We build pool equipment for a large pool-products manufacturer, which reopens our prices every year.
It wants a tracked robotic cleaner for private pools, fed by cable from a poolside supply that it already sells.

1. Volume is 40,000 a year. It sells in the middle of the market, so cost matters at every price round: little hand work, and bought parts with a second source wherever possible.
2. It serves pools up to 12 x 6 m on 18 m of cable. The supply gives 30 V DC and at most 150 W.
3. It cleans the floor and climbs vertical walls, in liner and tiled pools. It travels at least 10 m/min and cleans a path at least 200 mm wide.
4. It loosens surface film, holds at least 3.5 litres of leaves, and also catches grit down to 0.1 mm.
5. The owner sees how full it is without opening it, and empties and rinses it from above without tools.
6. Closed and without its cable, it fits a shelf space of 480 x 430 x 330 mm. It weighs no more than 10 kg dry.
7. One person lifts it out by a handle that bears 400 N. Its water runs out as it is lifted.
8. Dropped in by its owner, it sinks and settles on its tracks.
9. The electrics are sealed to IP68 and bear 0.48 bar from outside. Everything else lives in chlorinated or salt water and in full sun.
10. Owners will haul it in by the cable: a pull of 100 N must not reach an electrical connection.
11. Parts that wear against the pool can be changed with an ordinary screwdriver.

**Design reasoning**

**What the pool asks**

Two needs pull against each other. A wall climber should weigh almost nothing in water, yet it must sink and stand on its tracks. It also has only a 150 W supply, at the far end of 18 m of cable. Two cores of 1 mm² have 0.63 ohm, so 4.8 A loses 3 V and 27 V arrive. I therefore choose 24 V motors and keep the total current below 4.8 A, which is 144 W at the supply.

The other governing loads are 400 N at the handle, 0.48 bar on the sealed electrics and 100 N on the cable.

**One dry box, everything else flooded**

Separate sealed motors at the wheels would each need a housing, a gasket and a cable entry. I put both track motors, the pump motor and the board in one block low at the rear. It has one gasket, one socket and three shaft seals.

The housing is PP-GF30, and its cover is clear PC. The room is 96 mm across and the walls are 3.4 mm. As a clamped strip, a wall sees 0.048 x 96² / (2 x 3.4²) = 19 MPa, and the cover, if its edge gives, 29 MPa. In a short test PC bears about 60 and PP-GF30 about 70. Creep and the root of the pump's tower are still to be worked out. Sixteen screws close the cover.

**Moving much water at little pressure**

The pump should move about 18 m³/h at 5 kPa. At 2,800 rpm the specific speed is 293 x √0.005 / 5^0.75 = 6, far into the range of axial propellers, so a centrifugal wheel loses. The three-bladed propeller is 76 mm across with a 38 mm lead. Without slip it would move 0.038 x 46.7 x 0.0040 = 0.0071 m³/s, or 26 m³/h, which leaves room for losses. I estimate 0.18 N m clean and 0.23 N m with a full filter, against the motor's 0.25 N m. That last 8% rests on an estimate, so the torque must be measured before release.

The propeller stands upright and blows out through the lid, so the jet presses the tracks down. An even jet gives 1,000 x 0.005² / 0.00454 = 5.5 N; an uneven one may give up to 8 N. A finger fits between the duct's vanes, 22 mm apart at the wall, and reaches the blades 65 mm below, so the outlet needs a closer guard.

**Two sieves in one canister**

A single fine mesh would soon be blinded by leaves. A coarse basket with 150 µm cloth therefore hangs inside a fine one with 60 µm cloth. The canister wraps round the pump duct and holds about 4 litres. Water enters through a 230 x 25 mm floor slot, and a silicone flap keeps the dirt in when the pump stops.

The canister lifts out once the lid is open. Two finger catches free its rim, and the baskets then part for rinsing. A smoked clear window in the lid shows the contents.

**Drive and brush from the same two motors**

Each gear motor gives 1 N m at 110 rpm. A 17-tooth acetal pinion drives a 68-tooth ring inside the rear wheel. At 85% efficiency that is 3.4 N m, or 3.4 / 0.067 = 51 N of pull per track. Grip gives out long before torque. Speed is 2π x 0.067 x 27.5 = 11.6 m/min.

At the current limit the motor gives 2 N m, so the teeth carry 2 / 0.01275 = 157 N. The pinion overhangs the acetal bush beside it, so the bush takes more: 157 x 36.5 / 20 = 287 N, or 1.4 MPa. A 6802 bearing at the inner end takes the difference, 130 N, and a cross pin with play leaves the gear motor carrying torque only.

A brush motor would add a fourth seal. Instead, a ring gear in each front wheel turns half the brush at 110 rpm, through the same moulded gear. The price is that the brush stops when the tracks stop.

A rear brush driven the same way doesn't fit. Its axis would lie 52 mm behind the drive shaft, while the motor block's rear wall, 27 mm behind that shaft, and the brush's radius together need 70 mm.

The TPU track is moulded about 1% short and stretched on, so there is no tensioner. Its teeth sit in 38 wheel grooves.

**Weight in water**

Three foam floats displace about 0.9 litres and trim the flooded machine to an estimated 0.3 kg: with PP-GF30 at 1.13 g/cm³ it weighs 8.0 kg, and it displaces 7.7 litres, the air in the motor block included. Another 0.4 litres of foam would lift 0.34 kg and set it afloat. Two of the floats stand on the motor block and one over the brush, with their middles higher than the heavy motors, so that it should right itself. On a wall, friction must carry 3 N. Suction of 1.4 kPa over the intake slot would add 8 N to the jet. With the even jet that makes 13.5 N, which holds 6.8 N at a friction of 0.5. The least friction that will do is 3 / 13.5 = 0.22.

**Lifting and draining**

The handle frame is ASA, fixed to the body by four screws from behind. Two body screws go straight down into posts on the chassis. If they shared the whole 400 N evenly, each would carry 200 N. I expect about 20 MPa at the corners of the frame's upper opening, to be tested.

Held by its front handle, the machine hangs tail down. Five slots in the rear wall and seven 13 mm floor holes let the water out past rubber flaps, which close again under suction.

**Processes and bought parts**

At 40,000 a year most of the pieces we make are injection moulded. PP-GF30 serves for the structure, ASA for most of what the sun sees, PC for lid and window, acetal for the small gears and wet bushes. All four wheels are alike, as are all eight bushes, all four small gears and both side panels. Motor carriers are stamped. Drive shafts are turned from 316 stainless.

Bearings, seals, socket and screws are catalogue types. The gear motors need cross-drilled shafts, and the pump motor a chromed seal land, so those are specials. So is the cable, which comes with its boot, collar and plug on it.

**The cable's way in**

The cable enters through a soft boot in the rear right corner and bends at 23 mm radius. A collar moulded on it bears against a screwed clamp. The clamp's two posts see 50 N x 12 mm / 46 mm³ = 13 MPa at a 100 N pull. Behind the clamp it runs slack to a sealed plug.

**Building and servicing it**

The motor block is built and leak-tested on the bench. It drops into the chassis, followed by duct, floats and cable. Brushes, side frames, gears, wheels, panels and tracks go on from the sides. The body comes down over them, then canister and lid.

A track pulls off over its wheels. The blade sleeve unbuttons from its core. The motor block comes out only after both side frames, which I accept because it should rarely be opened.

**Check against the brief**

- Volume and cost: the processes suit 40,000; not costed. Little hand work: not shown; with 78 screws, and tracks and sleeves fitted by hand, the assembly time has to be worked out. Second sources: missed for the three motors and the made-up cable.
- Supply and cable: met by calculation, 144 W on 18 m, held by the board's current limit.
- Floor speed and path: met, 11.6 m/min and 230 mm.
- Walls: to be tested. At a friction of 0.5 a clean liner holds 6.8 N against 3 N. Whether slimy tiles give the 0.22 that it needs is open, and so is how much of the 13.5 N a full filter leaves. If either falls short, the tread or the pump must change.
- Film: missed once the blades wear, and to be tested when they are new. They reach only 0.5 mm below the tread, about the scatter of the mouldings, which leaves nothing to wear.
- Leaves: met, about 4 litres.
- Grit: missed in part. The fine cloth stops 60 µm, but the 0.4 mm gap between riser and canister lets some water past it.
- Viewing, emptying and rinsing: met.
- Size: met, 430 x 386 x 300 mm.
- Mass: met. The pieces add up to about 8.0 kg.
- Handle and draining: to be tested. The frame shouldn't hang under 400 N for long.
- Sinking and settling: to be tested. With only 0.3 kg to sink it, 0.3 litres of trapped air would hold it up. In a pool filled from the sea, 7.7 litres of water weigh 7.7 x 0.025 = 0.19 kg more, so only about 0.1 kg is left, and 0.1 litres of air would do. That is about 1% of its mass, so the floats must be sized on weighed samples.
- Sealing: to be tested at 0.48 bar.
- Water and sun: to be tested. The latch spring is 316, since one of 304 would be the first piece to pit in salt water. The latch paddle is of UV-stabilised acetal, since plain acetal turns brittle in full sun. Lid and window need a stabilised PC too, which the model doesn't name yet.
- Cable pull: structure met, 13 MPa where PP-GF30 bears about 70, or half that at a weld line; the collar's bond to the cable is to be tested.
- Wear parts: met.

**Too open for grit, too short for film**

A soft lip on the canister must close the gap round the riser. In 0.4 mm a lip has no room to fold, so the canister's mouth has to be shaped round it, and the lip mustn't hold the canister up. The blades must grow by about 1.5 mm. They then stand bent on the floor, and with only 3 N of weight and 5.5 N of jet on the tracks, stiff ones would lift the front. Their thickness and their push have to be worked out together and tried. Both kinds of motor and the cable need a second approved maker, at the price of another round of samples.

The model that follows has neither the lip, the longer blades nor the outlet's guard yet, and all three hold up release. The second makers must be ready by the first price round.

design.py (build123d, millimetres) builds the pieces and their assembly, and ends with product, the parts list, where each made piece names the folder of its shop programs. Its other words: bodies: what moves as one, the first standing still; joins: how the copies of a body hold; joints: a tree, each at 0 in the pose drawn; after: joints that move first; holds_by: the pair that keeps a setting, or hand, or load; stops: copies that meet at the end of a range; couples: gears, screws, belts and cables; springs: their two ends; cables: drawn only; order: each copy with the way it comes from, and how far; show: about six seconds of the product at work; comes_out: pulls right out; limbs: a latch, tab or flap that bends as part of its piece; yearly: how many are made in a year; spec: the ratings, loads, sizes and flows of such a product; drives: what moves each axis; tools: tool points with their payload. Part 1 of 3:

FILE: design.py
"""Tracked robotic pool cleaner. x is the robot's left, the brush faces -y, z is up."""

import functools
import math
from bisect import bisect

from build123d import *


# ---- Body, lid, handle frame and fascia
SHELL = 3  # wall of body and lid
SILL = 154  # lower edge of the flanks
SKIRT = [(-58, SILL), (-165, 148, 40), (-180, 140)]  # in front it curves down over the wheel, to the fascia
FLANK_DRAFT = 1.5
# Lines along the flank and the lid, as (y, x) or (y, z)
CREASE_X = [(-192, 145), (-160, 153), (-120, 157), (-60, 156), (0, 151), (60, 142), (120, 130), (165, 119), (200, 104)]
CREASE_Z = [(-192, 164), (-176, 178), (-160, 184), (-124, 194), (-77, 206), (-18, 220), (61, 241), (137, 258), (170, 261), (200, 259)]
SEAM_X = [(-192, 144.5), (-166, 146), (-126, 144), (-86, 138.5), (3, 132), (62, 127), (116, 121), (165, 115.5), (200, 101)]
SEAM_Z = [(-192, 168), (-180, 189), (-166, 206), (-149, 223), (-126, 241.5), (-110, 251), (-86, 259.5), (-46, 265.5), (3, 270), (62, 273), (116, 274), (165, 272), (200, 267)]
RAIL_OUT_X = [(-166, 140), (-133, 139), (-104, 135), (-64, 130), (15, 125), (75, 119), (143, 112), (175, 106), (200, 94)]
RAIL_OUT_Z = [(-166, 216), (-133, 246), (-120, 254.5), (-104, 262.5), (-64, 273.5), (-26, 278), (15, 280), (75, 282), (143, 282), (175, 280), (200, 275)]
RAIL_IN_X = [(-166, 103), (-60, 100), (75, 94), (143, 88), (200, 78)]
RAIL_IN_Z = [(-166, 228), (-148, 246), (-124, 262.5), (-99, 273.5), (-77, 279), (-26, 284.5), (75, 286.5), (143, 284.5), (175, 282), (200, 277)]
RAIL_STEP = [(-166, 7), (-120, 5.5), (-60, 2.5), (0, 2), (200, 1.5)]  # the rails stand this much above the window
CROWN_Z = [(-166, 219), (-149, 239), (-135, 255), (-116, 269.5), (-96, 279), (-60, 286.5), (0, 290.5), (75, 292), (143, 289), (175, 284), (200, 278)]
HAUNCH_Z, HAUNCH = (163, 200, 245), [(-50, 133, 96), (80, 140.5, 113), (210, 143.5, 97)]  # its arcs: y, and x at the second and third height
HAUNCH_X, HAUNCH_Y, HAUNCH_FLARE = 165.5, 176, 3.4  # the upright band at its foot
REAR_Y, REAR_Z, REAR_LEAN = 190, 268, 3  # top of the rear wall and its lean
REAR_FLAT, REAR_FACET = 122, 24  # half width of the flat, angle of the corners
APRON = [(106, SILL), (104, 122), (98, 98)]  # rear wall below the sill
NOSE = [(-180, SILL), (-187, 176)]  # front edge of the flanks
CHEEK_Y, CHEEK_X = -173, (102.5, 144)  # seats of the handle frame
SCOOP = [(-186, 127), (-168, 129, 14), (-151, 146, 30), (-147, 225)]  # hand recess behind the handle
SCOOP_X = 96
HATCH = [(114, -128, 12), (118, -40), (114, 60), (111, 112), (98, 176, 14)]  # opening under the lid
LID_GAP, LID_LIP_Z = 0.4, 232
LID_DECK, LID_BOW_Z = 4.3, 239  # its wall between the rails, which the window is let into; where that ends in front, under the window's lip
PANE, PANE_LIP_Y, PANE_PLAY = 2, -152, 0.25
PANE_HALF = [(46, -113.5, 5), (46, -163), (95.3, -163), (92.5, -60), (86.5, 75), (80.5, 150, 12)]
LID_OPENING = [(85, -98, 10), (79.5, 75), (74, 142, 8)]  # under the window
LID_VENTS = [(24, 5), (42, 3)]  # air bleeds at the crown as (y, diameter), inside and outside the rib on the canister
LIP_GAP = 0.3  # at the lips and walls that make the pump draw through the filter
FRAME_WALL, FRAME_TOP, FRAME_BLEND = 3.3, (242.5, 246), 2
# Handle frame: y in the middle, y at the side, z
FRAME_FACE = [(-193, -179, 122), (-204, -192, 178), (-190, -172, 208), (-155, -125, 251)]
FRAME_SIDE, FRAME_RISE = 140, (69, 60)  # where the side's y holds; the face's slope above the crease, in the middle and there
FRAME_HALF = [(81, 160, 12), (100.3, 132), (103.5, 132), (147, 149.5), (147, 190), (144, FRAME_TOP[1], 2), (103, FRAME_TOP[0]), (84, 195, 12)]
# Beside the lower and the upper opening the frame is only 9 deep: its back as (y, z), and where that holds and runs out as (x, how far behind)
FRAME_RETURNS = [(-178, 126), (-187, 158), (-187, 165), (-165, 180), (-165, 126)], [(-165, 182), (-183, 192), (-182, 196.5), (-164.5, 215), (-135, 244.5), (-100, 253), (-100, 182)]
RETURN_X = [(62, 16), (80, 0), (104, 0), (116, 16)]
FRAME_RIB, FRAME_RIB_X, FRAME_RIB_Z = 2, (20, 60, 107), (174, 188)  # the screw bosses stand on the last of each
FRAME_RIB_TOP, FRAME_TIE_TOP = 215, 228
FRAME_SCREWS = [(side * FRAME_RIB_X[-1], z) for side in (-1, 1) for z in (161, FRAME_RIB_Z[-1])]
FASCIA_Y, FASCIA_BOW, FASCIA_WALL, FASCIA_BLEND = -207, 1100, 2.8, 1.5
FASCIA_HALF = [(95, 128, 10), (147, 148.5), (147, 138), (138, 126.5), (102, 94, 8)]
FASCIA_PLAN = [(96, -230), (122, -202, 60), (143, -193), (152, -182), (152, -160)]  # the wings sweep back
FASCIA_PANEL, FASCIA_FIELD = [(67, 130), (52, 101, 8)], 1  # shallow field in the middle, and its depth
FASCIA_SCREWS = [(x, 115) for x in (-85, 0, 85)]
BOOT_X, BOOT_Y, BOOT_R, BOOT_Z = -120, 200, 11.5, (SILL, 218)  # the cable's boot stands in a niche of the rear right corner, so that the tracks meet a wall first
BOOT_PLAY, BOOT_FOOT = 1, (8, 17)  # its room in the niche; width and reach of its foot, which the body's rim traps and the cable bends round
LATCH_Y, LATCH_Z, LATCH_HALF, LATCH_OPEN = -138, 245, 42, 15
HINGE_Y, HINGE_Z, HINGE_X, HINGE_R, HINGE_WIDE, LID_OPEN = 197, 258, 66, 5.5, 48, 91
HINGE_RIBS = range(-21, 22, 7)  # of the lid, from the middle of a knuckle
LID_GRID, LID_GRID_X = [(146.5, 2.5), (162, 2.5), (186.7, 1.8)], (10, 24, 38, *(HINGE_X + off for off in HINGE_RIBS))  # ribs across, as (y, height over the rear wall), and along
GRILLE_Z, GRILLE_HALF = 205, [(80, -30, 8), (102, 16, 6), (97, 30, 5)]
GRILLE_HIGH, GRILLE_WALL, GRILLE_PEG, GRILLE_SCREWS = 10, 2.2, 22.5, [(x, 20) for x in (-87, 87)]
PUMP_Y, OUTLET_R, OUTLET_Z = 95, 38, 299

# ---- Running gear
AXLE_Y, AXLE_Z = 143, 72
TRACK_X, TRACK_WIDE = 150, 40
WHEEL_R, BELT, LUG = 65.5, 3, 3.5  # under the track; the track's band; its tread
TRACK_STRETCH, TRACK_SHORT = 0.3, 2  # as moulded it is so much smaller in radius, and shorter at each end: 1% of stretch, 40 N
WHEEL_GROOVES, RUN_TEETH, TRACK_TOOTH = 38, 26, 3  # teeth round a wheel and along a straight run; their height
WHEEL_RIBS, WHEEL_WIDE, GROOVE_END = 20, 34, 28.5
MODULE, BACKLASH, GEAR_WIDE = 1.5, 0.3, 11
RING_TEETH, PINION_TEETH = 68, 17  # the same pinion drives a rear wheel, and is driven on a brush
PINION_ANGLE, BRUSH_ANGLE = 225, 230  # where they stand in their wheels, from +y toward +z
STUB_D, PLAY = 12, 0.3  # stub axles and brush journals; play in wet bushes
BUSH_D, BUSH_LONG, BUSH_FLANGE, LAND = 17, 17, 2, 5.5  # a seat grips on a land without draft
HUB_X = 163  # inner end of the wheel's hub
CAP_R, CAP_HOOK_R, CAP_SEAT, CAP_WALL = 38, 27, 30, 2
CAP_RIM, CAP_FACE, CAP_DIMPLE = (37.7, 38.7), (27, 43), (11, 2.6)  # foot and top of the rim; radius and height of the face inside the bevel; radius and depth of the dimple
GEAR_X, WEB_Z, HUB_Z, STUB_X = TRACK_X + 1, GEAR_WIDE + 2.3, HUB_X - TRACK_X, HUB_X + BUSH_LONG + BUSH_FLANGE + PLAY
# The wheel's outer face, and the room behind it, as (r, z)
WHEEL_DISH = [(59.6, WEB_Z + 2.5, 1), (59.8, GROOVE_END - 2), (63, GROOVE_END + 2), (63.1, WHEEL_WIDE), (63.1, 45), (0, 45), (0, CAP_SEAT), (36.2, CAP_SEAT, 1), (36.5, 37.5), (39.5, 37.5, 1), (51.6, 29, 3), (52, WEB_Z + 2.5, 1)]
WHEEL_HOLLOW = [(0, -1), (49.5, -1), (49.1, 27.5, 1.5), (39, 35, 0.7), (38.7, CAP_SEAT - 2.5, 2), (0, CAP_SEAT - 2.5)]
PANEL_HALF, PANEL_X, PANEL_WALL = 61, (184, 191.5), 2.4
PANEL_CLIPS, CLIP_X = [(y, AXLE_Z + z) for y in (-50, 50) for z in (-28, 28)], 168
CLIP_WIDE, CLIP_THICK, BARB = 12, 2.6, 0.7
RELEASE, PRY_NOTCH = 45, (7, 1.2)  # hubcaps and panels are prised off over barbs of this slope, a cap at a notch under its rim
BRUSH_R, CORE_R, SLEEVE, BRUSH_X = 43.2, 20.5, 2.4, (5, 127)
BLADE_ROWS, BLADE_MARGIN, BLADE_THICK = 18, 14, (2.8, 2.2)  # the first and the last row stand at this angle from the seam; root and tip
BLADE_LONG, BLADE_PITCH, BLADE_START, BLADE_WAVE = 36, 54, 19, 22  # from row to row they shift along a wave
SEAM, SEAM_TABS, TAB_WIDE, TAB_EYE, TAB_EAR = 8, range(14, 119, 26), 15, 1, (2, 5)  # tabs cross the seam from each edge in turn; each has an eye off the middle, and an ear to pull at
SLEEVE_PEGS, SEAM_PEGS, SLEEVE_PEG_D = (10, 64, 112), (27, 79), 3.6  # the sleeve is buttoned on a row on each flank of the core, and on one beside each edge
BACK_PEGS = range(10, 119, BLADE_PITCH)  # and opposite the seam, between the blades
BUSH_X = BRUSH_X[1] + 1 + BUSH_FLANGE  # inner end of the brush bush's seat
BRUSH_PIN_D, JOURNAL_FLATS, WASHER = 8, 9, (4.3, 16, 1.2)
PLUG_BARB_WIDE, PLUG_BARB_Z, PLUG_LONG = 8, BRUSH_X[0] + 8, 12  # the brush plug snaps into two windows of the core

# ---- Chassis and side frames
HALF, WALL, DRAFT = 137, 3, 0.6
FLOOR_Z, HOOD_Z, FRONT_Y, BACK_Y = 14, 103, -109, 186
BAR_Y, BAR_Z, BAR_R, UPSTAND_Y, UPSTAND_Z = -200.5, 87, 4.4, -187, 124.9  # the round bar over the brush
GUARD_R, GUARD_X = 69, 148.5
SIDE_SCREWS = [*((y, z) for y in (-80, 80) for z in (30, 114)), (-AXLE_Y, 112), (AXLE_Y, 112)]
SIDE_BOSS_X = 148
STUB_FOOT, STUB_SHOULDER = 14, 10.6  # radii of the cone under a stub axle; its shoulder stops the wheel's hub as well as the bush
AXLE_RIB, AXLE_RIB_STEP, AXLE_RIB_TOP, AXLE_RIB_KNEE = 1.4, 45, HUB_X - 3, 32  # ribs round that cone: thickness, angle between them, their height there, and the radius from which they are as low as the rim
SHAFT_SLOT = (14, 16)  # half widths of the slots that the drive shafts come down in
REAR_SCREWS = [(x, 128) for x in (-85, 85)]
FRONT_SCREWS, FRONT_POST_Z, TAB_Z = [(x, -170) for x in (-60, 60)], 122.2, SILL + 2  # sunk in the floor of the hand recess, into posts that it sits on
HOOD_VENTS, VENT_D = [(x, -150) for x in (-30, 30)], 3
SUPPORT_SCREWS = [(0, -168), (0, -130)]
INTAKE_Y, INTAKE, THROAT, RISER_Z = -68, (230, 25), (160, 22), 82
INTAKE_BEAD, RISER_LEAD = (4, 2.4, 1.5), (1.4, 4)  # the bead round the intake: off its edge, wide and high; the lead-in on the riser
REST_X, REST_END, GUIDE_X, GUIDE_Y, GUIDE_PLAY = 72, 24, 60, -44, 1  # ribs that the canister stands on, and ribs that lead it there
DRAIN_Y, DRAIN_D, DRAIN_X = 28, 13, range(-60, 61, 20)
DRAIN_FLAP, INTAKE_FLAP, FLAP_THICK, FLAP_HOLE = (150, 40), (180, 51), 1.5, 3.2
FLAP_RIB, FLAP_RIB_X = (2, 4), range(-80, 81, 16)  # they span the chimney: the intake flap sags 2 under 1.5 kPa
PEG_X, PEG_D, PEG_EDGE, FLAP_ROOT, DRAIN_PEG_Y = (-60, 0, 60), 3.6, 5, 7, 3  # the flaps are stretched over these
PEG_HEAD = (6, 1.5)  # heat-staked over the flap
CABLE_D, CLAMP_Y, CLAMP_SPAN = 7.5, 177, 18
CABLE_BEND = BOOT_Y - CLAMP_Y  # one arc from the clamp up into the boot
SHELF, SHELF_Z = (-104, 167), 135  # a hollow step in the rear right corner carries the clamp: its inner corner and its top
ANCHOR_Z, CABLE_STOP = 142, (13, 10)  # a collar moulded on the cable bears on the clamp from inside, and takes the pull
CLAMP_Z, CLAMP_WIDE, CLAMP_THICK, CLAMP_BITE = ANCHOR_Z + 3.6, 8.4, 4.5, 0.65  # a ridge above and one below squeeze the cable by 17%
CLAMP_SCREWS = [(BOOT_X + way * CLAMP_SPAN / 2, CLAMP_Y) for way in (1, -1)]
BIG, MID, SMALL = 4.2, 3.5, 2.9  # thread-forming screws
PILOT = {BIG: 3.3, MID: 2.8, SMALL: 2.3}
BOSS = {BIG: 9, MID: 7.6, SMALL: 6.4}
CLEAR = {BIG: 4.7, MID: 4, SMALL: 3.4}

# ---- Motor block and pump
BOX, BOX_WALL, BOX_FLOOR, BOX_TOP, FLANGE = [(-116, 44, 12), (116, 44, 12), (116, 140, 12), (-116, 140, 12)], 3.4, 21, 70, 4.4
BOX_SCREWS = [*((x, y) for x in (-90, -45, 0, 45, 90) for y in (34, 150)), *((side * x, y) for side in (-1, 1) for x, y in ((124, 47), (126, 93), (124, 137.5)))]
BOX_MOUNTS = [(x, y) for x in (-84, 84) for y in (20, 164)]
COVER_TOP, FLANGE_WIDE = BOX_TOP + BOX_WALL, 14.5
CORD, GROOVE, GROOVE_AT = 3, (3.8, 2.3), 3.4  # gasket cord; its groove, wide and deep, and how far outside the room it runs
MOTOR_X, CARRIER, CARRIER_Y, CARRIER_Z = 94, 2, (93, 139), (BOX_FLOOR + BOX_WALL, 65.7)
GEARBOX_D, GEARBOX_LONG, CAN_LONG, MOTOR_BOSS, MOTOR_PCD, MOTOR_HOLE, MOTOR_SHAFT = 36, 33.5, 50, 22, 28, 3.4, 8
SHAFT_X, FLATS_X, CROSS_PIN_X, CROSS_PIN = (98, 162), GEAR_X - 0.4, 106, (3, 16, 4)  # the cross pin is a headless screw: its shank, length and thread
COLLAR_D, SHAFT_D, SEAL_LAND, JOURNAL_D = 17, 15, 14, STUB_D + 0.1  # the drive shaft steps down outward, so that no hole, flat or press fit passes a seal's land or lip
SHAFT_BORE, SHAFT_TAP, CROSS_PIN_HOLE, COUPLING_PLAY = 19, (8, 11.6), 3.1, 0.2  # depths of the bore, and of the tap and its drill; the motor's shaft floats on the pin
DRIVE_BEARING_X, DRIVE_SEAL_X, DRIVE_BOSS_X, DRIVE_SEATS = 117.5, 123, 132.5, (23.92, 25.96)  # bored seats for bearing 6802, tight to 70 C, and seal 14 x 26 x 7
DRIVE_BUSH_X = FLATS_X - PLAY - BUSH_FLANGE  # the outer bearing, next to the pinion
BOARD, BOARD_Y, BOARD_Z, BOARD_SCREWS = (140, 44, 1.6), 70, 34, [(x, y) for x in (-65, 65) for y in (-17, 17)]
BOARD_PLUGS = {"supply": (-58, -4), "pump": (0, -2), "right": (-20, 16), "left": (20, 16)}
PLUG_PITCH = {"supply": 3.96, "pump": 3.96, "right": 2.5, "left": 2.5}  # JST VH with three and two pins; JST XH for the track motors
DRYER, DRYER_AT = (19, 26), (92, 64)
SOCKET_AT, SOCKET_D, SOCKET_FLAT, PLUG_Z = (-62, 64), 16, 7.2, 27  # M16 x 1.5, with a flat against turning
TERMINAL_R, MOTOR_END, PUMP_TERMINALS = 12, -GEARBOX_LONG - CAN_LONG, [(x, -14) for x in (-14, 14)]
TOWER_R, TOWER_Z = 40, 174
PUMP_D, PUMP_Z, PUMP_EARS, PUMP_SHAFT = 57, (80, 154, 162), 34.5, (8, 6, 206, 222)
PUMP_BEARING_Z, PUMP_SEAL_Z, PUMP_LAND, PUMP_SEATS = 165.5, 176.5, 7, (21.92, 21.8)  # bored seat for bearing 608, tight to 80 C; moulded seat for seal 7 x 22 x 7
PROP_R, PROP_HUB, PROP_BLADES, PROP_SWEEP, PROP_LEAD = 38, 13, 3, 80, 38  # 18 m3/h at 5 kPa for 0.18 N m, with a jet of 5.5 N, or up to 8 N if uneven; 0.23 N m at 7 kPa, when the filter is full
FOIL = (0.9, 2.6)  # a blade at its edges, and at a third of its chord
DUCT_TOP, DUCT_FOOT, DUCT_FEET, VANES = 282.5, 85, 62, 10
BELL_Z, DUCT_GUIDES = PUMP_SHAFT[2] - 13, (235, 305)  # the water has 45 cm2 round the tower's top; two ribs lead the canister
FLOAT, FLOAT_AT, FLOAT_POST, FLOAT_Z = (58, 40, 160), (88, 138), 12, COVER_TOP + 6
FRONT_FLOAT, FRONT_FLOAT_Y, FRONT_FLOAT_POSTS, FRONT_FLOAT_POST = (130, 25, 99.5), -129.5, (-45, 45), 8  # the three trim the flooded robot to 0.3 kg, without ballast

# ---- Canister
BASKET, BASKET_NOTCH, BASKET_WALL, BASKET_DRAFT = [(-106, -108, 15), (106, -108, 15), (106, 104, 15), (-106, 104, 15)], 60, 2, 2
BASKET_FLOOR, BASKET_TOP, BASKET_SLOPE = 70, 245.5, ((0, 70), (104, 165))
NEST, CHIMNEY_Z, RIM_TOP = 6.5, 102, 250
SIDE_WINDOW = [(-83, 88), (0, 88), (81, 163), (81, 228), (-83, 228)]
FRONT_WINDOW = [(-78, 128), (78, 128), (78, 228), (-78, 228)]
MESH, MESH_LAP, MULLION = 0.5, 3, 6
RIM_UNDER, RIM_SKIRT, GRIP_Y = BASKET_TOP + BASKET_WALL, 233, -40
RIM_CATCH, RIM_CATCH_Z, RIM_CATCH_OPEN = 26, (213.5, 222), 8  # a catch at each end of the grip: its width, its finger lip, and how far 10 N bend it
RIM_BARB, RIM_BARB_X, RIM_BARB_Z = 14, 109, (225.5, 232.5)  # it holds 2.4 deep
CHIMNEY_GAP, CHIMNEY_LEAD = (2.9, 5.3), (3, 4)  # how far the fine and the coarse basket's chimneys stand off the intake's throat; the fine one's flared mouth
INTAKE_PEG_Y = INTAKE_Y + THROAT[1] / 2 + CHIMNEY_GAP[1] + BASKET_WALL + FLAP_ROOT

# ---- Latch
LATCH_PIN, CRADLE_X, CATCH_Y, CATCH_Z, LATCH_FLOOR = 4, 27, -141.5, 219, 235.5
LATCH_SPRING_Y, LATCH_SPRING = -125, (8.5, 1, 14.5, 17)  # outside, wire, fitted and free length: 11 N at the paddle's tip
CAP_LEG_X, CAP_LEG_Y = 33, -128.5
LATCH_PIN_LONG, HINGE_PIN_LONG, LATCH_PLAY = 60, 60, 0.8  # the hook has so much play under its lip


# ---- Drawing helpers
def tan(angle):
    return math.tan(math.radians(angle))


def polar(r, angle):
    return r * math.cos(math.radians(angle)), r * math.sin(math.radians(angle))


def point(axis, u, v, w):
    """(u, v) across the axis and w along it: (y, z) across x, (x, z) across y, (x, y) across z."""
    return Vector({"x": (w, u, v), "y": (u, w, v), "z": (u, v, w)}[axis])


def both(half):
    """A whole outline from its half on +u."""
    return [*half, *((-p[0], *p[1:]) for p in reversed(half))]


def rect(u0, u1, v0, v1, r=0):
    return [(u0, v0, r), (u1, v0, r), (u1, v1, r), (u0, v1, r)]


def outline(corners, axis="z", at=0.0, grow=0.0):
    """A closed wire through corners (u, v) or (u, v, radius), moved outward by grow."""
    spots = [Vector(c[0], c[1]) for c in corners]
    way = math.copysign(1, sum(a.X * b.Y - a.Y * b.X for a, b in zip(spots, spots[1:] + spots[:1])))
    ends = []
    for k, here in enumerate(spots):
        a, b = (here - spots[k - 1]).normalized(), (spots[(k + 1) % len(spots)] - here).normalized()
        here += Vector(a.Y + b.Y, -a.X - b.X) * (way * grow / (1 + a.dot(b)))
        r = corners[k][2] if len(corners[k]) > 2 else 0
        r = r and max(r + grow * way * math.copysign(1, a.cross(b).Z), 0.3)
        half = math.acos(min(a.dot(b), 1)) / 2
        turn = [here - a * r * math.tan(half), here + (b - a).normalized() * r * (1 / math.cos(half) - 1), here + b * r * math.tan(half)] if r else [here]
        ends.append([point(axis, p.X, p.Y, at) for p in turn])
    edges = []
    for turn, following in zip(ends, ends[1:] + ends[:1]):
        edges += [Edge.make_three_point_arc(*turn)] if len(turn) == 3 else []
        edges.append(Edge.make_line(turn[-1], following[0]))
    return Wire(edges)


def prism(corners, axis, start, end, draft=0.0, grow=0.0):
    """The outline extruded from start to end, narrowing by the draft angle."""
    first = outline(corners, axis, start, grow)
    if not draft:
        return Solid.extrude(Face(first), point(axis, 0, 0, end - start))
    return Solid.make_loft([first, outline(corners, axis, end, grow - abs(end - start) * tan(draft))], ruled=True)


def post(axis, u, v, d, start, end, draft=0.0):
    """A round boss or hole of diameter d at its start, narrowing by the draft angle."""
    base, high = Plane(point(axis, u, v, start), z_dir=point(axis, 0, 0, end - start)), abs(end - start)
    return Solid.make_cone(d / 2, d / 2 - high * tan(draft), high, base) if draft else Solid.make_cylinder(d / 2, high, base)


def flap_pegs(y, seat, way, staked):
    """A flap's row of pegs; as moulded, each head is a plain stud of the same volume."""
    top = seat + way * FLAP_THICK
    d, high = PEG_HEAD if staked else (PEG_D, PEG_HEAD[1] * (PEG_HEAD[0] / PEG_D) ** 2)
    return [post("z", x, y, PEG_D, seat - way, top) + post("z", x, y, d, top, top + way * high, 0 if staked else DRAFT / 2) for x in PEG_X]


def pilot(axis, u, v, screw, start, end):
    """The cored hole that a thread-forming screw goes into."""
    return post(axis, u, v, PILOT[screw] + 0.1, start, end, DRAFT)


def turned(profile):
    """A profile of (r, z) corners revolved about z."""
    return Solid.revolve(Face(outline(profile, "y")), 360, Axis.Z)


def chain(*runs):
    """A closed wire of lines (one point) and arcs (a middle and an end point), after the starting point."""
    edges, here = [], runs[0][0]
    for run in (*runs[1:], runs[0]):
        edges.append(Edge.make_three_point_arc(here, *run) if len(run) == 2 else Edge.make_line(here, run[0]))
        here = run[-1]
    return Wire(edges)


def read(line, y):
    """The value at y of a fair curve through a table's rows."""
    k = min(max(bisect([row[0] for row in line], y) - 1, 0), len(line) - 2)
    (y0, v0), (y1, v1) = line[k], line[k + 1]

    def rate(i):
        rows = line[max(i - 1, 0) : i + 2]
        steps = [(b[0] - a[0], (b[1] - a[1]) / (b[0] - a[0])) for a, b in zip(rows, rows[1:])]
        return (steps[0][1] * steps[-1][0] + steps[-1][1] * steps[0][0]) / (steps[0][0] + steps[-1][0])

    h, t = y1 - y0, (y - y0) / (y1 - y0)
    return (1 + 2 * t) * (1 - t) ** 2 * v0 + t * (1 - t) ** 2 * h * rate(k) + t * t * (3 - 2 * t) * v1 + t * t * (t - 1) * h * rate(k + 1)


def inside(line, y, wall):
    """The same, a wall's thickness further in."""
    return read(line, y) - wall * math.hypot(1, read(line, y + 0.5) - read(line, y - 0.5))


def stations(start, end, count):
    """Places for a loft's sections, closer together at the front, where the shape turns."""
    return [start + (end - start) * (0.55 * k / count + 0.45 * (k / count) ** 2) for k in range(count + 1)]


def bulge(a, b, rise):
    """The middle of an arc from a to b across y, on the outside of a section that runs over the top from +x to -x."""
    return (a + b) / 2 + Vector((b - a).Z, 0, (a - b).X) * rise


def gear_outline(teeth, z, thin=0.0, ring=False):
    """Involute teeth of 20 degrees, one on +x, each flank thinned by so much; of a ring gear, the room in it."""
    pitch = MODULE * teeth / 2
    base = pitch * math.cos(math.radians(20))
    root, tip = (pitch - 0.8 * MODULE - thin, pitch + 1.25 * MODULE - thin) if ring else (pitch - 1.25 * MODULE - thin, pitch + MODULE - thin)
    involute = lambda r: math.degrees(math.tan(a := math.acos(min(base / r, 1))) - a)
    half = lambda r: 90 / teeth + involute(pitch) - involute(r) - math.degrees((thin + (-1 if ring else 1) * BACKLASH / 4) / r)
    radii = [max(root, base), (max(root, base) + tip) / 2, tip]
    runs = []
    for k in range(teeth):
        up, down = ([Vector(*polar(r, k * 360 / teeth + way * half(r)), z) for r in radii] for way in (-1, 1))
        feet = [Vector(*polar(root, k * 360 / teeth + way * half(radii[0])), z) for way in (-1, 1)]
        runs += [feet[:1]] * (root < base) + [up[:1], up[1:], down[2:], down[1::-1]] + [feet[1:]] * (root < base)
    return chain(*runs)


def gear(teeth, start, end, ring=False):
    return Solid.make_loft([gear_outline(teeth, start, 0, ring), gear_outline(teeth, end, (end - start) * tan(DRAFT), ring)], ruled=True)


def round_z(solid, count, first=0.0):
    return [solid.rotate(Axis.Z, first + k * 360 / count) for k in range(count)]


def clip(seat, root, held, at, release=90):
    """A snap leg from root down through a wall whose face lies at seat: it looks to +x, its back at x = at. Its barb holds at the angle release."""
    face, tip, slope = at + CLIP_THICK, seat - held - 0.1 - 4, (BARB + 0.1) * tan(90 - release)
    barb = [(face, tip + 3.2 - 0.7 * slope), (face, tip + 4 - 0.9 * slope), (face - BARB - 0.1, tip + 4 + 0.1 * slope)]
    side = [(at, tip), (at + 1, tip), *barb, (face - BARB - 0.1, seat), (face, seat), (face + (root - seat) * tan(DRAFT), root), (at - (root - tip) * tan(DRAFT), root)]
    with BuildPart() as leg:
        add(prism(side, "y", -CLIP_WIDE, CLIP_WIDE))
        add(prism(rect(at - 5, at + 9, -CLIP_WIDE / 2, CLIP_WIDE / 2), "z", tip, root, draft=-DRAFT), mode=Mode.INTERSECT)
    return leg.part.solid()


def rib(side_view, axis, at, thick):
    """An upright rib across x or y, so thick at its top, with draft down to its foot."""
    low, high = min(p[1] for p in side_view), max(p[1] for p in side_view)
    plan = rect(at - thick / 2, at + thick / 2, -250, 250) if axis == "x" else rect(-250, 250, at - thick / 2, at + thick / 2)
    return prism(side_view, axis, at - 5, at + 5) & prism(plan, "z", high + 0.1, low - 0.1, draft=-DRAFT)


def clip_slot(at):
    return rect(at - BARB - 0.4, at + CLIP_THICK - BARB, -CLIP_WIDE / 2 - 0.4, CLIP_WIDE / 2 + 0.4)


PINION_Y, PINION_Z = (a + b for a, b in zip((AXLE_Y, AXLE_Z), polar(MODULE * (RING_TEETH - PINION_TEETH) / 2, PINION_ANGLE)))
SOCKET_PINS = [polar(3.5, 90 + 120 * k) for k in range(3)]
BRUSH_Y, BRUSH_Z = (a + b for a, b in zip((-AXLE_Y, AXLE_Z), polar(MODULE * (RING_TEETH - PINION_TEETH) / 2, BRUSH_ANGLE)))


# ---- The skin: each solid at wall = 0 is an outside, at a wall's thickness the room in it
def rear_y(z):
    return REAR_Y + (REAR_Z - z) * tan(REAR_LEAN)


def flank_x(y, wall=0.0):
    return inside(CREASE_X, y, wall) + (read(CREASE_Z, y) - SILL) * tan(FLANK_DRAFT)


def haunch_x(y, wall=0.0):
    return HAUNCH_X - wall + (y - HAUNCH_Y) * tan(HAUNCH_FLARE)


def before_rear(wall):
    y = rear_y(60)
    plan = both([(200, -260), (200, y - (200 - REAR_FLAT) * tan(REAR_FACET)), (REAR_FLAT, y, 40)])
    return Solid.extrude(Face(outline(plan, "z", 60, -wall)), (0, -260 * tan(REAR_LEAN), 260))


@functools.cache
def hull(wall):
    low, sections = SKIRT[-1][1] - 6, []
    for y in stations(-174 if wall else -190, 200, 22):
        foot = Vector(flank_x(y, wall) + (SILL - low) * tan(FLANK_DRAFT), y, low)
        crease = Vector(inside(CREASE_X, y, wall), y, read(CREASE_Z, y))
        seam = Vector(inside(SEAM_X, y, wall) + wall / 6, y, inside(SEAM_Z, y, wall))
        right = [foot, crease, bulge(crease, seam, 0.012), seam]
        left = [Vector(-p.X, y, p.Z) for p in right]
        sections.append(chain([foot], [crease], right[2:], [left[3]], [left[2], left[1]], [left[0]]))
    arcs = []
    for y, *upper in HAUNCH:
        arc = [Vector(x - wall * dx, y, z - wall * dz) for x, z, (dx, dz) in zip((haunch_x(y), *upper), HAUNCH_Z, [(1, 0.3), (0.85, 0.55), (0.75, 0.7)])]
        foot = Vector(arc[0].X + (arc[0].Z - low - 2) * tan(FLANK_DRAFT), y, low + 2)
        arcs.append(chain([foot], arc[:1], arc[1:], [Vector(40, y, arc[2].Z)], [Vector(40, y, foot.Z)]))
    haunch = Solid.make_loft(arcs)
    with BuildPart() as solid:
        add(Solid.make_loft(sections))
        add([haunch, haunch.mirror(Plane.YZ)])
        add(before_rear(wall), mode=Mode.INTERSECT)
    return solid.part


def under_seam(lift):
    """All that lies below the seam between body and lid, and behind the flanks' front edge."""
    ys = stations(NOSE[1][0], 215, 30)
    seam = Edge.make_spline([(-200, y, inside(SEAM_Z, y, -lift)) for y in ys])
    rest = [seam @ 1, (-200, 260, (seam @ 1).Z), (-200, 260, 60), (-200, NOSE[0][0] - lift, 60), *((-200, y - lift, z) for y, z in NOSE), seam @ 0]
    return Solid.extrude(Face(Wire([seam, *(Edge.make_line(a, b) for a, b in zip(rest, rest[1:]))])), (400, 0, 0))


@functools.cache
def scoop(wall):
    side = [(-230, SCOOP[0][1] - 0.5), *SCOOP[1:-1], (SCOOP[-1][0] + 2, 265), (-230, 265)]
    front = both([(SCOOP_X - 0.5, 110), (SCOOP_X + 2.5, 270)])
    with BuildPart() as solid:
        add(prism(side, "x", -120, 120, grow=wall))
        add(prism(front, "y", -140, -225, draft=-1.5, grow=wall), mode=Mode.INTERSECT)
    return solid.part


def pane_edge(y, depth):
    """The foot of a rail, so far under the surface."""
    return Vector(read(RAIL_IN_X, y) - 6, y, inside(RAIL_IN_Z, y, depth) - read(RAIL_STEP, y))


@functools.cache
def over_pane(depth):
    """All that lies above the window's surface, or so far under it."""
    sections = []
    for y in stations(-176, 176, 20):
        edge = pane_edge(y, depth)
        right = [edge, Vector(130, y, edge.Z), Vector(130, y, 330)]
        left = [Vector(-p.X, y, p.Z) for p in right]
        sections.append(chain([edge], [Vector(0, y, inside(CROWN_Z, y, depth)), left[0]], *([p] for p in (*left[1:], *right[:0:-1]))))
    return Solid.make_loft(sections)


@functools.cache
def dome(wall):
    sections, deck = [], wall * LID_DECK / SHELL
    for y in stations(-164, 200, 22):
        seam = Vector(read(SEAM_X, y) - 1.25 * wall, y, read(SEAM_Z, y) + LID_GAP)
        edge = Vector(read(RAIL_OUT_X, y) - 0.6 * wall, y, inside(RAIL_OUT_Z, y, wall))
        seam += Vector(0.8 * wall, 0, -2 * wall)
        rail = Vector(read(RAIL_IN_X, y) + 0.5 * wall, y, inside(RAIL_IN_Z, y, wall))
        pane = pane_edge(y, deck) + Vector(0.5 * wall, 0, 0)
        right = [seam, edge, bulge(edge, rail, 0.02), rail, pane]
        left = [Vector(-p.X, y, p.Z) for p in right]
        below = [[Vector(side * (seam.X + 1), y, 180)] for side in (-1, 1) if wall]
        sections.append(chain([seam], [edge], right[2:4], [pane], [Vector(0, y, inside(CROWN_Z, y, deck)), left[4]], [left[3]], [left[2], left[1]], [left[0]], *below))
    with BuildPart() as solid:
        add(Solid.make_loft(sections))
        add(before_rear(wall), mode=Mode.INTERSECT)
    return solid.part


def under_lip(lift=0.0):
    """What the handle frame and the hand recess take off the lid's front."""
    return prism(both([(170, 180), (170, FRAME_TOP[1] + 4), (101, FRAME_TOP[0] + 1.6), (95.8, LID_LIP_Z)]), "y", -200, -100, grow=lift)


def under_bow(lift=0.0):
    """Between the rails the lid ends higher up, and the window's lip stands free."""
    return prism(both([(94, 225), (89, LID_BOW_Z)]), "y", -200, -130, grow=lift)


def frame_profile(x, wall, shift=0.0, back=-100):
    share = (x / FRAME_SIDE) ** 2
    inward = [(1, 0), (1, -0.1), (0.8, -0.6), (0.7, -0.75)]
    low, crease, middle, top = (Vector(x, y0 + (y1 - y0) * share + (wall + shift) * dy, z + (wall + shift) * dz) for (y0, y1, z), (dy, dz) in zip(FRAME_FACE, inward))
    if shift:
        low, top = low + (low - crease) * 0.2, top + (top - middle) * 0.3
    under, over = crease + (low - crease).normalized() * 7, crease + Vector(0, *polar(7, FRAME_RISE[0] + (FRAME_RISE[1] - FRAME_RISE[0]) * share))
    blend = (under + over) / 4 + crease / 2
    return chain([low], [under], [blend, over], [middle, top], [Vector(x, back, top.Z)], [Vector(x, back, low.Z)])


def behind_returns(lift=0.0):
    """What is cut from the frame's back beside its two openings."""
    sections = lambda back, side: [outline([(y + behind, z) for y, z in back], "x", side * x, lift) for x, behind in RETURN_X]
    return [Solid.make_loft(sections(back, side), ruled=True) for back in FRAME_RETURNS for side in (1, -1)]


@functools.cache
def frame_form(wall):
    with BuildPart() as solid:
        add(Solid.make_loft([frame_profile(x, wall) for x in (-156, -104, -52, 0, 52, 104, 156)]))
        bevel = [(-153, 9), (-127, -9), (0, -12), (127, -9), (153, 9)]
        add(Solid.make_loft([frame_profile(x, wall, shift, -90) for x, shift in bevel], ruled=True), mode=Mode.INTERSECT)
        add(prism(both(FRAME_HALF), "y", -110, -210, draft=1, grow=1.1 - wall), mode=Mode.INTERSECT)
    return solid.part


@functools.cache
def fascia_form(wall):
    with BuildPart() as solid:
        add(post("z", 0, FASCIA_Y + FASCIA_BOW, 2 * (FASCIA_BOW - wall), 80, 160))
        add(prism(both(FASCIA_PLAN), "z", 80, 160, grow=-wall), mode=Mode.INTERSECT)
        add(prism(both(FASCIA_HALF), "y", -170, -210, draft=1.5, grow=0.4 - wall), mode=Mode.INTERSECT)
    return solid.part


def behind_fascia(lift=0.0):
    return prism([(BAR_Y + 0.1, 80), (BAR_Y + 0.1, 94.3), (-187.5, 108.5), (-187.5, 128), (-180.5, 137), (-180.5, 160), (-150, 160), (-150, 80)], "x", -170, 170, grow=lift)


# ---- Body
def apron(wall=0.0):
    return prism(both([(APRON[0][0], SILL + 5), *APRON]), "y", 150, 220, grow=wall)


def body_nose():
    return prism([*NOSE, (NOSE[1][0], 300), (230, 300), (230, SILL), *SKIRT], "x", -200, 200)


def below_sill(lift):
    """Where the floor of the hand recess may lie, behind the fascia and the handle frame's legs."""
    return prism([(UPSTAND_Y + 1, 60), (UPSTAND_Y + 1, 130), (NOSE[0][0] + 0.5, 131), (NOSE[0][0] + 0.5, SILL + lift), (260, SILL + lift), (260, 60)], "x", -220, 220)


def cheek_pockets(wall):
    return [prism(rect(*sorted(side * x for x in CHEEK_X), SKIRT[-1][1] - 4, 215), "y", CHEEK_Y + wall, -200, draft=-1) for side in (1, -1)]


def latch_notch():
    return prism(rect(-LATCH_HALF - 2, LATCH_HALF + 2, 208.5, 250, 5), "y", CATCH_Y, -160, draft=-1)


def hook_pocket():
    """Under the lip; it is shut behind, so that no water gets in there."""
    return prism(both([(LATCH_HALF + 1.9, 208.6, 4.9), (LATCH_HALF + 1.9, CATCH_Z)]), "y", CATCH_Y + 3.3, CATCH_Y - 1, draft=-1)


def body_ribs():
    """Behind the hinges, and over the floats, which they keep down."""
    side_view = [(176.6, REAR_Z + 4), (177, 245), (191, 222), (194, 222), (191, REAR_Z + 4)]
    hinge = prism(side_view, "x", -2, 2) & prism(rect(-0.75, 0.75, 170, 200), "z", 220, 275, draft=-DRAFT)
    keeper = prism(rect(-0.8, 0.8, FLOAT_AT[1], FLOAT_AT[1] + 15), "z", FLOAT_Z + FLOAT[2] + 0.5, 280, draft=-DRAFT)
    places = [*((hinge.solid(), HINGE_X + 13 * k) for k in range(-2, 3)), (keeper, FLOAT_AT[0] + 21)]
    return [web.translate((side * x, 0, 0)) & hull(SHELL / 2) for web, x in places for side in (1, -1)]


def latch_recess():
    """Room over the lip for the floor of the lid's well."""
    return prism(rect(-LATCH_HALF - 5, LATCH_HALF + 5, CATCH_Y + 1.5, -125), "z", CATCH_Z + 10, 260, draft=-4)


def grille_place():
    """The rear wall's plane at the grille: x across, y up, z outward."""
    return Plane((0, rear_y(GRILLE_Z), GRILLE_Z), x_dir=(-1, 0, 0), z_dir=(0, *polar(1, REAR_LEAN))).location


def body_front_holes():
    return [post("y", x, z, CLEAR[BIG], CHEEK_Y - 2, CHEEK_Y + 5) for x, z in FRAME_SCREWS]


def body_post_seats():
    """Under the hand recess: a socket for each of the chassis's posts, and the screw's hole."""
    return [post("z", x, y, BOSS[BIG] + 0.9, FRONT_POST_Z - 9, FRONT_POST_Z, draft=2) + post("z", x, y, CLEAR[BIG], FRONT_POST_Z - 1, FRONT_POST_Z + SHELL + 1) for x, y in FRONT_SCREWS]


def body_screw_wells():
    """Open toward the front, behind the fascia: the heads lie below the fingers."""
    return [prism(rect(x - 4.6, x + 4.6, FRONT_POST_Z + SHELL, 140), "y", y + 4.6, -200, draft=-DRAFT) for x, y in FRONT_SCREWS]


def body_rear_holes():
    slots = [prism(rect(x - 11, x + 11, GRILLE_Z - 7, GRILLE_Z + 14, 4), "y", 186, 205) for x in range(-56, 57, 28)]
    holes = [post("y", x, GRILLE_Z + z, CLEAR[SMALL] + 0.4, 186, 205) for x, z in GRILLE_SCREWS]
    return [*slots, *holes, *(post("y", x, z, CLEAR[BIG], 191, 205) for x, z in REAR_SCREWS)]


def boot_niche(wall):
    return post("z", BOOT_X, BOOT_Y, 2 * (BOOT_R + BOOT_PLAY + wall), SILL - wall - 1, HAUNCH_Z[-1], draft=-1)


def hinge_bores(d):
    return [post("x", HINGE_Y, HINGE_Z, d, side * (HINGE_X - HINGE_WIDE), side * (HINGE_X + HINGE_WIDE)) for side in (1, -1)]


@functools.cache
def body_room(wall):
    with BuildPart() as room:
        add(hull(wall))
        add(prism([(tab_y(300) - SHELL + wall, 300), (230, 300), (230, 60), (tab_y(60) - SHELL + wall, 60)], "x", -200, 200), mode=Mode.INTERSECT)
        add([scoop(wall), boot_niche(wall)], mode=Mode.SUBTRACT)
    return room.part


def make_body():
    with BuildPart() as body:
        add(hull(0))
        add(body_nose(), mode=Mode.INTERSECT)
        add(scoop(SHELL) & below_sill(1))  # floor of the hand recess
        add((before_rear(0) - before_rear(SHELL)) & apron())
        low, tip = APRON[-1][1], HINGE_Y + HINGE_R
        add(prism(both([(40, rear_y(low) - 2), (36, tip, 2)]), "z", low, low + 5) & prism([(190, low), (tip + 1, low), (tip + 1, low + 2.4), (190, low + 4)], "x", -50, 50))  # stiffens the apron's edge
        add(body_room(SHELL), mode=Mode.SUBTRACT)
        add(prism(rect(-LATCH_HALF - 5.2, LATCH_HALF + 5.2, CATCH_Y - 4.5, CATCH_Y + 5.3), "z", 206, CATCH_Z + 14, draft=-DRAFT) & hull(SHELL / 2))  # lip for the latch
        add(body_ribs())
        add([scoop(0), boot_niche(0), latch_notch(), hook_pocket(), latch_recess(), prism(both(HATCH), "z", 222, 290), *cheek_pockets(0)], mode=Mode.SUBTRACT)
        for x, y in FRONT_SCREWS:
            add(prism(rect(x - 7.3, x + 7.3, y - 12.5, y + 7.3), "z", FRONT_POST_Z + 0.2, 136, draft=-1) - scoop(SHELL / 2))
            add(post("z", x, y, BOSS[BIG] + 5.2, FRONT_POST_Z + 1, FRONT_POST_Z - 4.5, draft=2))
        lug = [(REAR_Y - 1, HINGE_Z - 9), (HINGE_Y + HINGE_R, HINGE_Z - HINGE_R, 5), (HINGE_Y + HINGE_R, HINGE_Z + HINGE_R, 5), (REAR_Y - 1, HINGE_Z + HINGE_R + 1)]
        for x in (side * HINGE_X + way * (HINGE_WIDE / 2 + 2.4) for side in (1, -1) for way in (1, -1)):
            add(prism(lug, "x", x - 3, x + 3) & prism(rect(x - 2.1, x + 2.1, 200, 300), "y", REAR_Y - 2, 210, draft=DRAFT))
        add([*body_front_holes(), *body_post_seats(), *body_screw_wells(), *body_rear_holes(), *hinge_bores(LATCH_PIN - 0.05)], mode=Mode.SUBTRACT)
    return body.part


def front_edges(solid):
    """The border of the faces that look forward."""
    edges = [edge for face in solid.faces() if face.normal_at().Y < -0.3 for edge in face.edges()]
    return [edge for edge in edges if sum(edge.is_same(other) for other in edges) == 1]


def frame_bosses():
    return [post("y", x, z, BOSS[BIG], CHEEK_Y, -205, draft=-DRAFT) & frame_form(FRAME_WALL / 2) for x, z in FRAME_SCREWS]


def make_handle_frame():
    with BuildPart() as frame:
        add(frame_form(0))
        fillet([edge for edge in front_edges(frame.part) if abs(edge.center().X) < FRAME_HALF[1][0]], FRAME_BLEND)  # round both openings, where the hand grips
        add(frame_form(FRAME_WALL), mode=Mode.SUBTRACT)
        half = FRAME_RIB / 2
        ribs = [rect(side * x - half, side * x + half, 130, FRAME_RIB_TOP) for x in FRAME_RIB_X for side in (1, -1)] + [rect(-146, 146, z - half, z + half) for z in FRAME_RIB_Z]
        ribs += [rect(*sorted((x * 0.7, x)), z + 1 - half, z + 1 + half) for x, z in FRAME_SCREWS if z < 170]
        add([prism(web, "y", -170, -210, draft=-DRAFT) & frame_form(FRAME_WALL / 2) for web in ribs])
        add([under_seam(LID_GAP), *behind_returns()], mode=Mode.SUBTRACT)
        add(frame_bosses())
        body = under_seam(LID_GAP) & prism(rect(-150, 150, 100, 300), "y", CHEEK_Y - 1, -100)
        add([(prism(rect(x - 1.1, x + 1.1, z, FRAME_TIE_TOP), "y", -135, -205, draft=-DRAFT) & frame_form(FRAME_WALL / 2)) - body for x, z in FRAME_SCREWS[::2]])  # ties each pair of bosses, and runs out into the leg
        add([pilot("y", x, z, BIG, CHEEK_Y, -205) & frame_form(FRAME_WALL - 0.3) for x, z in FRAME_SCREWS], mode=Mode.SUBTRACT)
    return frame.part


def make_fascia():
    with BuildPart() as fascia:
        add(fascia_form(0))
        fillet(front_edges(fascia.part), FASCIA_BLEND)
        add([fascia_form(FASCIA_WALL), behind_fascia()], mode=Mode.SUBTRACT)
        field = prism(both(FASCIA_PANEL), "y", -200, -210, draft=-20, grow=-2) - post("z", 0, FASCIA_Y + FASCIA_BOW, 2 * (FASCIA_BOW - FASCIA_FIELD), 80, 160)
        add(field, mode=Mode.SUBTRACT)
        for x, z in FASCIA_SCREWS:
            add(post("y", x, z, BOSS[MID], UPSTAND_Y, -208, draft=-DRAFT) & fascia_form(FASCIA_WALL / 2))
            add(pilot("y", x, z, MID, UPSTAND_Y, -208) & fascia_form(FASCIA_WALL - 0.3), mode=Mode.SUBTRACT)
    return fascia.part

def grille_cells():
    cell = [(5.8, 0), (3.4, 3), (-3.4, 3), (-5.8, 0), (-3.4, -3), (3.4, -3)]
    spots = [(11.2 * i, 8 * j + 4 * (i % 2)) for i in range(-7, 8) for j in range(-3, 3)]
    return [prism([(x + u, y + v) for u, v in cell], "z", 5, 12) for x, y in spots if -22 < y < 21 and abs(x) < 78 + min(y, 0) * 0.45]


def make_rear_grille():
    """Lies on the rear wall at z = 0; its pegs carry the drain flap."""
    with BuildPart() as grille:
        add(prism(both(GRILLE_HALF), "z", 0, GRILLE_HIGH, draft=12))
        add(prism(both(GRILLE_HALF), "z", 0, GRILLE_HIGH - GRILLE_WALL, draft=12, grow=-GRILLE_WALL), mode=Mode.SUBTRACT)
        add(grille_cells(), mode=Mode.SUBTRACT)
        for x, y in GRILLE_SCREWS:
            add(post("z", x, y, BOSS[SMALL], 0, GRILLE_HIGH - 1, draft=-DRAFT))
            add(pilot("z", x, y, SMALL, 0, GRILLE_HIGH - 2), mode=Mode.SUBTRACT)
        for x in PEG_X:
            add([post("z", x, GRILLE_PEG, PEG_D, 0, FLAP_THICK), post("z", x, GRILLE_PEG, PEG_D + 0.8, FLAP_THICK, GRILLE_HIGH - 1, draft=-DRAFT)])
    return grille.part


# ---- Lid and latch
def basket_plan(inset, start, end, draft):
    """The canister's outline, which wraps round the pump duct, so far inside the fine basket's top edge."""
    return prism(BASKET, "z", start, end, draft, -inset) - post("z", 0, PUMP_Y, 2 * (BASKET_NOTCH + inset), start, end, -draft)


def latch_well(wall):
    return prism(rect(-LATCH_HALF - 1, LATCH_HALF + 1, -170, -117, 4), "z", LATCH_FLOOR - wall, 285, draft=-1, grow=wall)


def lid_knuckle(side):
    """Ribbed arm, eye and heel; the heel meets the rear wall when the lid is open."""
    y, z, r = HINGE_Y, HINGE_Z, HINGE_R
    side_view = [(y - r, z - r, r - 0.1), (y + 13, z - r), (y + 13, z - 0.8), (y + r, z + 0.6), (y + r - 1, z + r - 1, 4), (y - 0.8, z + r + 0.5), (y - 1.4, REAR_Z + 5.7, 3.5), (REAR_Y - 2, REAR_Z + 5.7), (REAR_Y - 2, REAR_Z + 1.5), (REAR_Y + 1.3, REAR_Z + 1.5)]
    web = [(REAR_Y - 2, REAR_Z + 4), (REAR_Y - 2, REAR_Z + 10), (y + 1.5, REAR_Z + 10, 6), (y + r + 3, z - 1), (y + 3, z - 1), (y - 3, z + r), (y - 3, REAR_Z + 4)]
    x = side * HINGE_X
    with BuildPart() as knuckle:
        add(prism(side_view, "x", x - HINGE_WIDE, x + HINGE_WIDE))
        add(prism([(x - HINGE_WIDE / 2, z - 3), (x - HINGE_WIDE / 2 + 0.4, z + 25), (x + HINGE_WIDE / 2 - 0.4, z + 25), (x + HINGE_WIDE / 2, z - 3), (x + HINGE_WIDE / 2 - 0.1, z - 9), (x - HINGE_WIDE / 2 + 0.1, z - 9)], "y", 180, 220), mode=Mode.INTERSECT)
        add([rib(web, "x", x + off, 1.8) for off in HINGE_RIBS])
    return knuckle.part


def on_cap_legs(solid):
    return [leg.translate((0, CAP_LEG_Y, 0)) for leg in round_z(solid, 2)]


def canister_rib():
    """It closes the canister; the window carries the part that lies in the lid's opening."""
    return basket_plan(3, RIM_TOP, 295, -DRAFT) - basket_plan(4.6, RIM_TOP, 295, DRAFT)


def lid_grid():
    """Ribs behind the window lead the hinges' load into the rails."""
    (front, _), *_, (rear, _) = LID_GRID
    with BuildPart() as grid:
        add([prism(rect(-97, 97, y - 1.1, y + 1.1), "z", REAR_Z + low, 295, draft=-DRAFT) for y, low in LID_GRID])
        add([prism(rect(side * x - 1.1, side * x + 1.1, front, rear), "z", REAR_Z + 3, 294, draft=-DRAFT) for side in (1, -1) for x in LID_GRID_X])
    return grid.part


def lid_lips():
    """One lands round the hatch, the other on the latch's lip."""
    ring = prism(both(HATCH), "z", 236, 295, -DRAFT, 3.1) - prism(both(HATCH), "z", 236, 295, DRAFT, 2)
    ring -= [under_seam(LIP_GAP), latch_well(1), prism(both(FRAME_HALF), "y", -110, -210, draft=1, grow=1.2 + LIP_GAP)]
    return [ring & dome(SHELL / 2), prism(rect(-LATCH_HALF - 3, LATCH_HALF + 3, CATCH_Y + 2.2, CATCH_Y + 3.8), "z", LATCH_FLOOR - 2, CATCH_Z + 10 + LIP_GAP, draft=DRAFT)]


def make_lid():
    with BuildPart() as lid:
        add(dome(0))
        add([dome(SHELL), under_bow()], mode=Mode.SUBTRACT)
        add(latch_well(2.5) & dome(SHELL / 2) & prism(rect(-60, 60, LATCH_Y - 6, -100), "z", 200, 300))
        add(latch_well(0), mode=Mode.SUBTRACT)
        add(prism(rect(-LATCH_HALF - 1, LATCH_HALF + 1, -170, LATCH_Y - 6), "z", 220, LATCH_FLOOR + 1), mode=Mode.SUBTRACT)
        ribs = [canister_rib()]
        ribs += [prism(rect(*sorted((side * (LATCH_HALF + 2.5), side * 100)), LATCH_Y - 1, LATCH_Y + 0.6), "z", LID_LIP_Z + 2.5, 262, draft=-DRAFT) for side in (1, -1)]
        add(Compound([*ribs, *lid_grid().solids()]) & dome(SHELL / 2))
        add(under_lip(), mode=Mode.SUBTRACT)
        add(lid_lips())
        add(over_pane(PANE) & prism(both(PANE_HALF), "z", 200, 310), mode=Mode.SUBTRACT)  # the window's seat
        add(prism(both(LID_OPENING), "z", 295, RIM_TOP - 1, draft=-DRAFT), mode=Mode.SUBTRACT)
        for side in (1, -1):
            add(lid_knuckle(side))
            x = side * CRADLE_X
            add(prism(rect(x - 1.5, x + 1.5, LATCH_Y - 5, LATCH_Y + 5), "z", LATCH_FLOOR - 1, LATCH_Z + 1, draft=DRAFT))  # cradle of the latch pin
            add(prism(rect(LATCH_Y - LATCH_PIN / 2, LATCH_Y + LATCH_PIN / 2, LATCH_Z - LATCH_PIN / 2, LATCH_Z + 9, LATCH_PIN / 2 - 0.01), "x", x - 2, x + 2), mode=Mode.SUBTRACT)
            add(prism(rect(side * 10 - 1, side * 10 + 1, -121, -116), "z", LATCH_FLOOR - 1, LATCH_Z - 0.15, draft=DRAFT))  # stop of the paddle's tail
            x = side * (LATCH_PIN_LONG / 2 + 1.3)
            add(prism(rect(x - 1.1, x + 1.1, LATCH_Y - 2, LATCH_Y + 2), "z", LATCH_FLOOR - 1, LATCH_Z + 1, draft=DRAFT))  # keeps the pin in
        add(post("z", 0, LATCH_SPRING_Y, 6, LATCH_FLOOR - 1, LATCH_FLOOR + 2, draft=5))
        add([*hinge_bores(LATCH_PIN + PLAY), *on_cap_legs(prism(clip_slot(CAP_LEG_X), "z", 225, LATCH_FLOOR + 1))], mode=Mode.SUBTRACT)
    return lid.part


def make_window():
    """The clear pane between the rails, with the outlet's collar."""
    with BuildPart() as window:
        add(over_pane(PANE) & prism(both([(x, max(y, PANE_LIP_Y - PANE_PLAY), *r) for x, y, *r in PANE_HALF]), "z", 200, 310, grow=-PANE_PLAY))
        add(over_pane(0), mode=Mode.SUBTRACT)
        add((canister_rib() & prism(both(LID_OPENING), "z", 296, RIM_TOP - 1, draft=DRAFT, grow=-0.2)) - over_pane(PANE / 2))
        add(on_pump_axis([(0, DUCT_TOP + 1), (OUTLET_R + 2.4, DUCT_TOP + 1), (OUTLET_R + 2.9, 289.5), (OUTLET_R + 2.7, OUTLET_Z), (0, OUTLET_Z)]))
        add([post("z", 0, PUMP_Y, 2 * OUTLET_R, DUCT_TOP + 1, OUTLET_Z + 1, draft=-1), *(post("z", 0, y, d, 280, OUTLET_Z) for y, d in LID_VENTS)], mode=Mode.SUBTRACT)
    return window.part


def latch_cap_form(wall):
    arc = [Vector(-50, y + wall * 0.7, z - wall * 0.8) for y, z in ((-150, 249), (-134, 263), (-112, 274))]
    with BuildPart() as form:
        add(Solid.extrude(Face(chain(arc[:1], arc[1:], [Vector(-50, arc[2].Y, 230)], [Vector(-50, arc[0].Y, 230)])), (100, 0, 0)))
        add(prism([(-LATCH_HALF, -146.5 - 3 * wall), (LATCH_HALF, -146.5 - 3 * wall), (LATCH_HALF, -117.5, 5), (-LATCH_HALF, -117.5, 5)], "z", 232, 280, draft=1.5, grow=0.3 - wall), mode=Mode.INTERSECT)
    return form.part


def under_latch_cap(lift=0.0):
    return prism([(-155, 225), (-105, 225), (-105, 262), (-122, 260), (-138, 250.8), (-155, 250.8)], "x", -80, 80, grow=lift)


def make_latch_cap():
    with BuildPart() as cap:
        add(latch_cap_form(0))
        crown = max(cap.faces(), key=lambda face: face.center().Z if face.normal_at().Z > 0.5 else 0)
        fillet(crown.edges().sort_by(Axis.Y)[1:], 1.8)
        add([latch_cap_form(2), under_latch_cap()], mode=Mode.SUBTRACT)
        headroom = latch_cap_form(1) + prism(rect(-40, 40, -141, -119), "z", 220, 240)
        add([leg & headroom for leg in on_cap_legs(clip(LATCH_FLOOR, 275, 2.5, CAP_LEG_X))])
        pin_top = LATCH_Z + LATCH_PIN / 2
        side_view = [(LATCH_Y - 2.4, 275), (LATCH_Y - 2, pin_top), (LATCH_Y + 6, pin_top), (LATCH_Y + 8, LATCH_FLOOR), (LATCH_Y + 17.5, LATCH_FLOOR), (LATCH_Y + 19.4, 275)]
        for x in (-CRADLE_X, CRADLE_X):  # a rib beside each leg holds the pin down, and stands on the lid behind it
            add(prism(side_view, "x", x - 2, x + 2) & prism(rect(x - 0.6, x + 0.6, -150, -110), "z", LATCH_FLOOR - 1, 276, draft=-DRAFT) & headroom)
    return cap.part


def make_latch_paddle():
    """Its pin lies on the x axis."""
    hook = CATCH_Z - LATCH_Z - LATCH_PLAY
    side_view = [(-6, 3.4), (-10, 3.2, 3), (-19, -5, 30), (-24.5, -13.5, 1), (-22.3, -15.2, 1), (-16.5, -7, 27), (-9.2, -0.8, 0.6), (-9.2, -34, 1), (-6, -34, 1), (-5.6, hook - 5.4), (-1, hook - 0.8), (-1, hook), (-6, hook, 0.5)]
    tail = [(-7, 0.2), (-4.3, 0.2, 0.6), (-4.3, -4.3, 4.1), (4.3, -4.3, 4.1), (4.3, 1.6, 2), (7.7, 5), (19, 5), (19, 7.8), (6.5, 7.8, 3), (2.8, 4.3, 1), (-2.5, 4.3, 3), (-4.5, 3), (-7, 3)]
    with BuildPart() as paddle:
        for side in (1, -1):
            add([prism(side_view, "x", 0, side * LATCH_HALF, DRAFT), prism(tail, "x", 0, side * (CRADLE_X - 2), DRAFT)])
        add(post("z", 0, LATCH_SPRING_Y - LATCH_Y, 6, 6, 3, draft=5))
        add([post("x", 0, 0, LATCH_PIN + 0.2, 0, side * CRADLE_X, draft=-DRAFT) for side in (1, -1)], mode=Mode.SUBTRACT)
    return paddle.part


def make_latch_spring():
    outside, wire, fitted, _ = LATCH_SPRING
    with BuildPart() as spring:
        with BuildSketch():
            Circle(outside / 2)
            Circle(outside / 2 - wire, mode=Mode.SUBTRACT)
        extrude(amount=fitted)
    return spring.part


# ---- Chassis
def throat(grow, start, end):
    """The intake's upper part, which the baskets' chimneys go over."""
    w, d = THROAT[0] / 2, THROAT[1] / 2
    return prism(rect(-w, w, INTAKE_Y - d, INTAKE_Y + d, 5), "z", start, end, DRAFT, grow + (RISER_Z - start) * tan(DRAFT))


def riser(grow, start, end, lead=0.0):
    knee = BASKET_FLOOR - 8
    share = (knee - start) / (knee - FLOOR_Z)
    sizes = [[t / 2 + (RISER_Z - knee) * tan(DRAFT) + grow for t in THROAT]]
    sizes.insert(0, [top + (i / 2 + grow * k - top) * share for top, i, k in zip(sizes[0], INTAKE, (1.2, 1))])
    rise = [(end - RISER_LEAD[1], 0), (end, lead)] if lead else [(end, 0)]
    sizes += [[t / 2 + (RISER_Z - z) * tan(DRAFT) + grow - less for t in THROAT] for z, less in rise]
    levels = [(start, 0), (knee, 0), *rise]
    return Solid.make_loft([outline(rect(-w, w, INTAKE_Y - d, INTAKE_Y + d, 5 + grow - less), "z", z) for (w, d), (z, less) in zip(sizes, levels)], ruled=True)
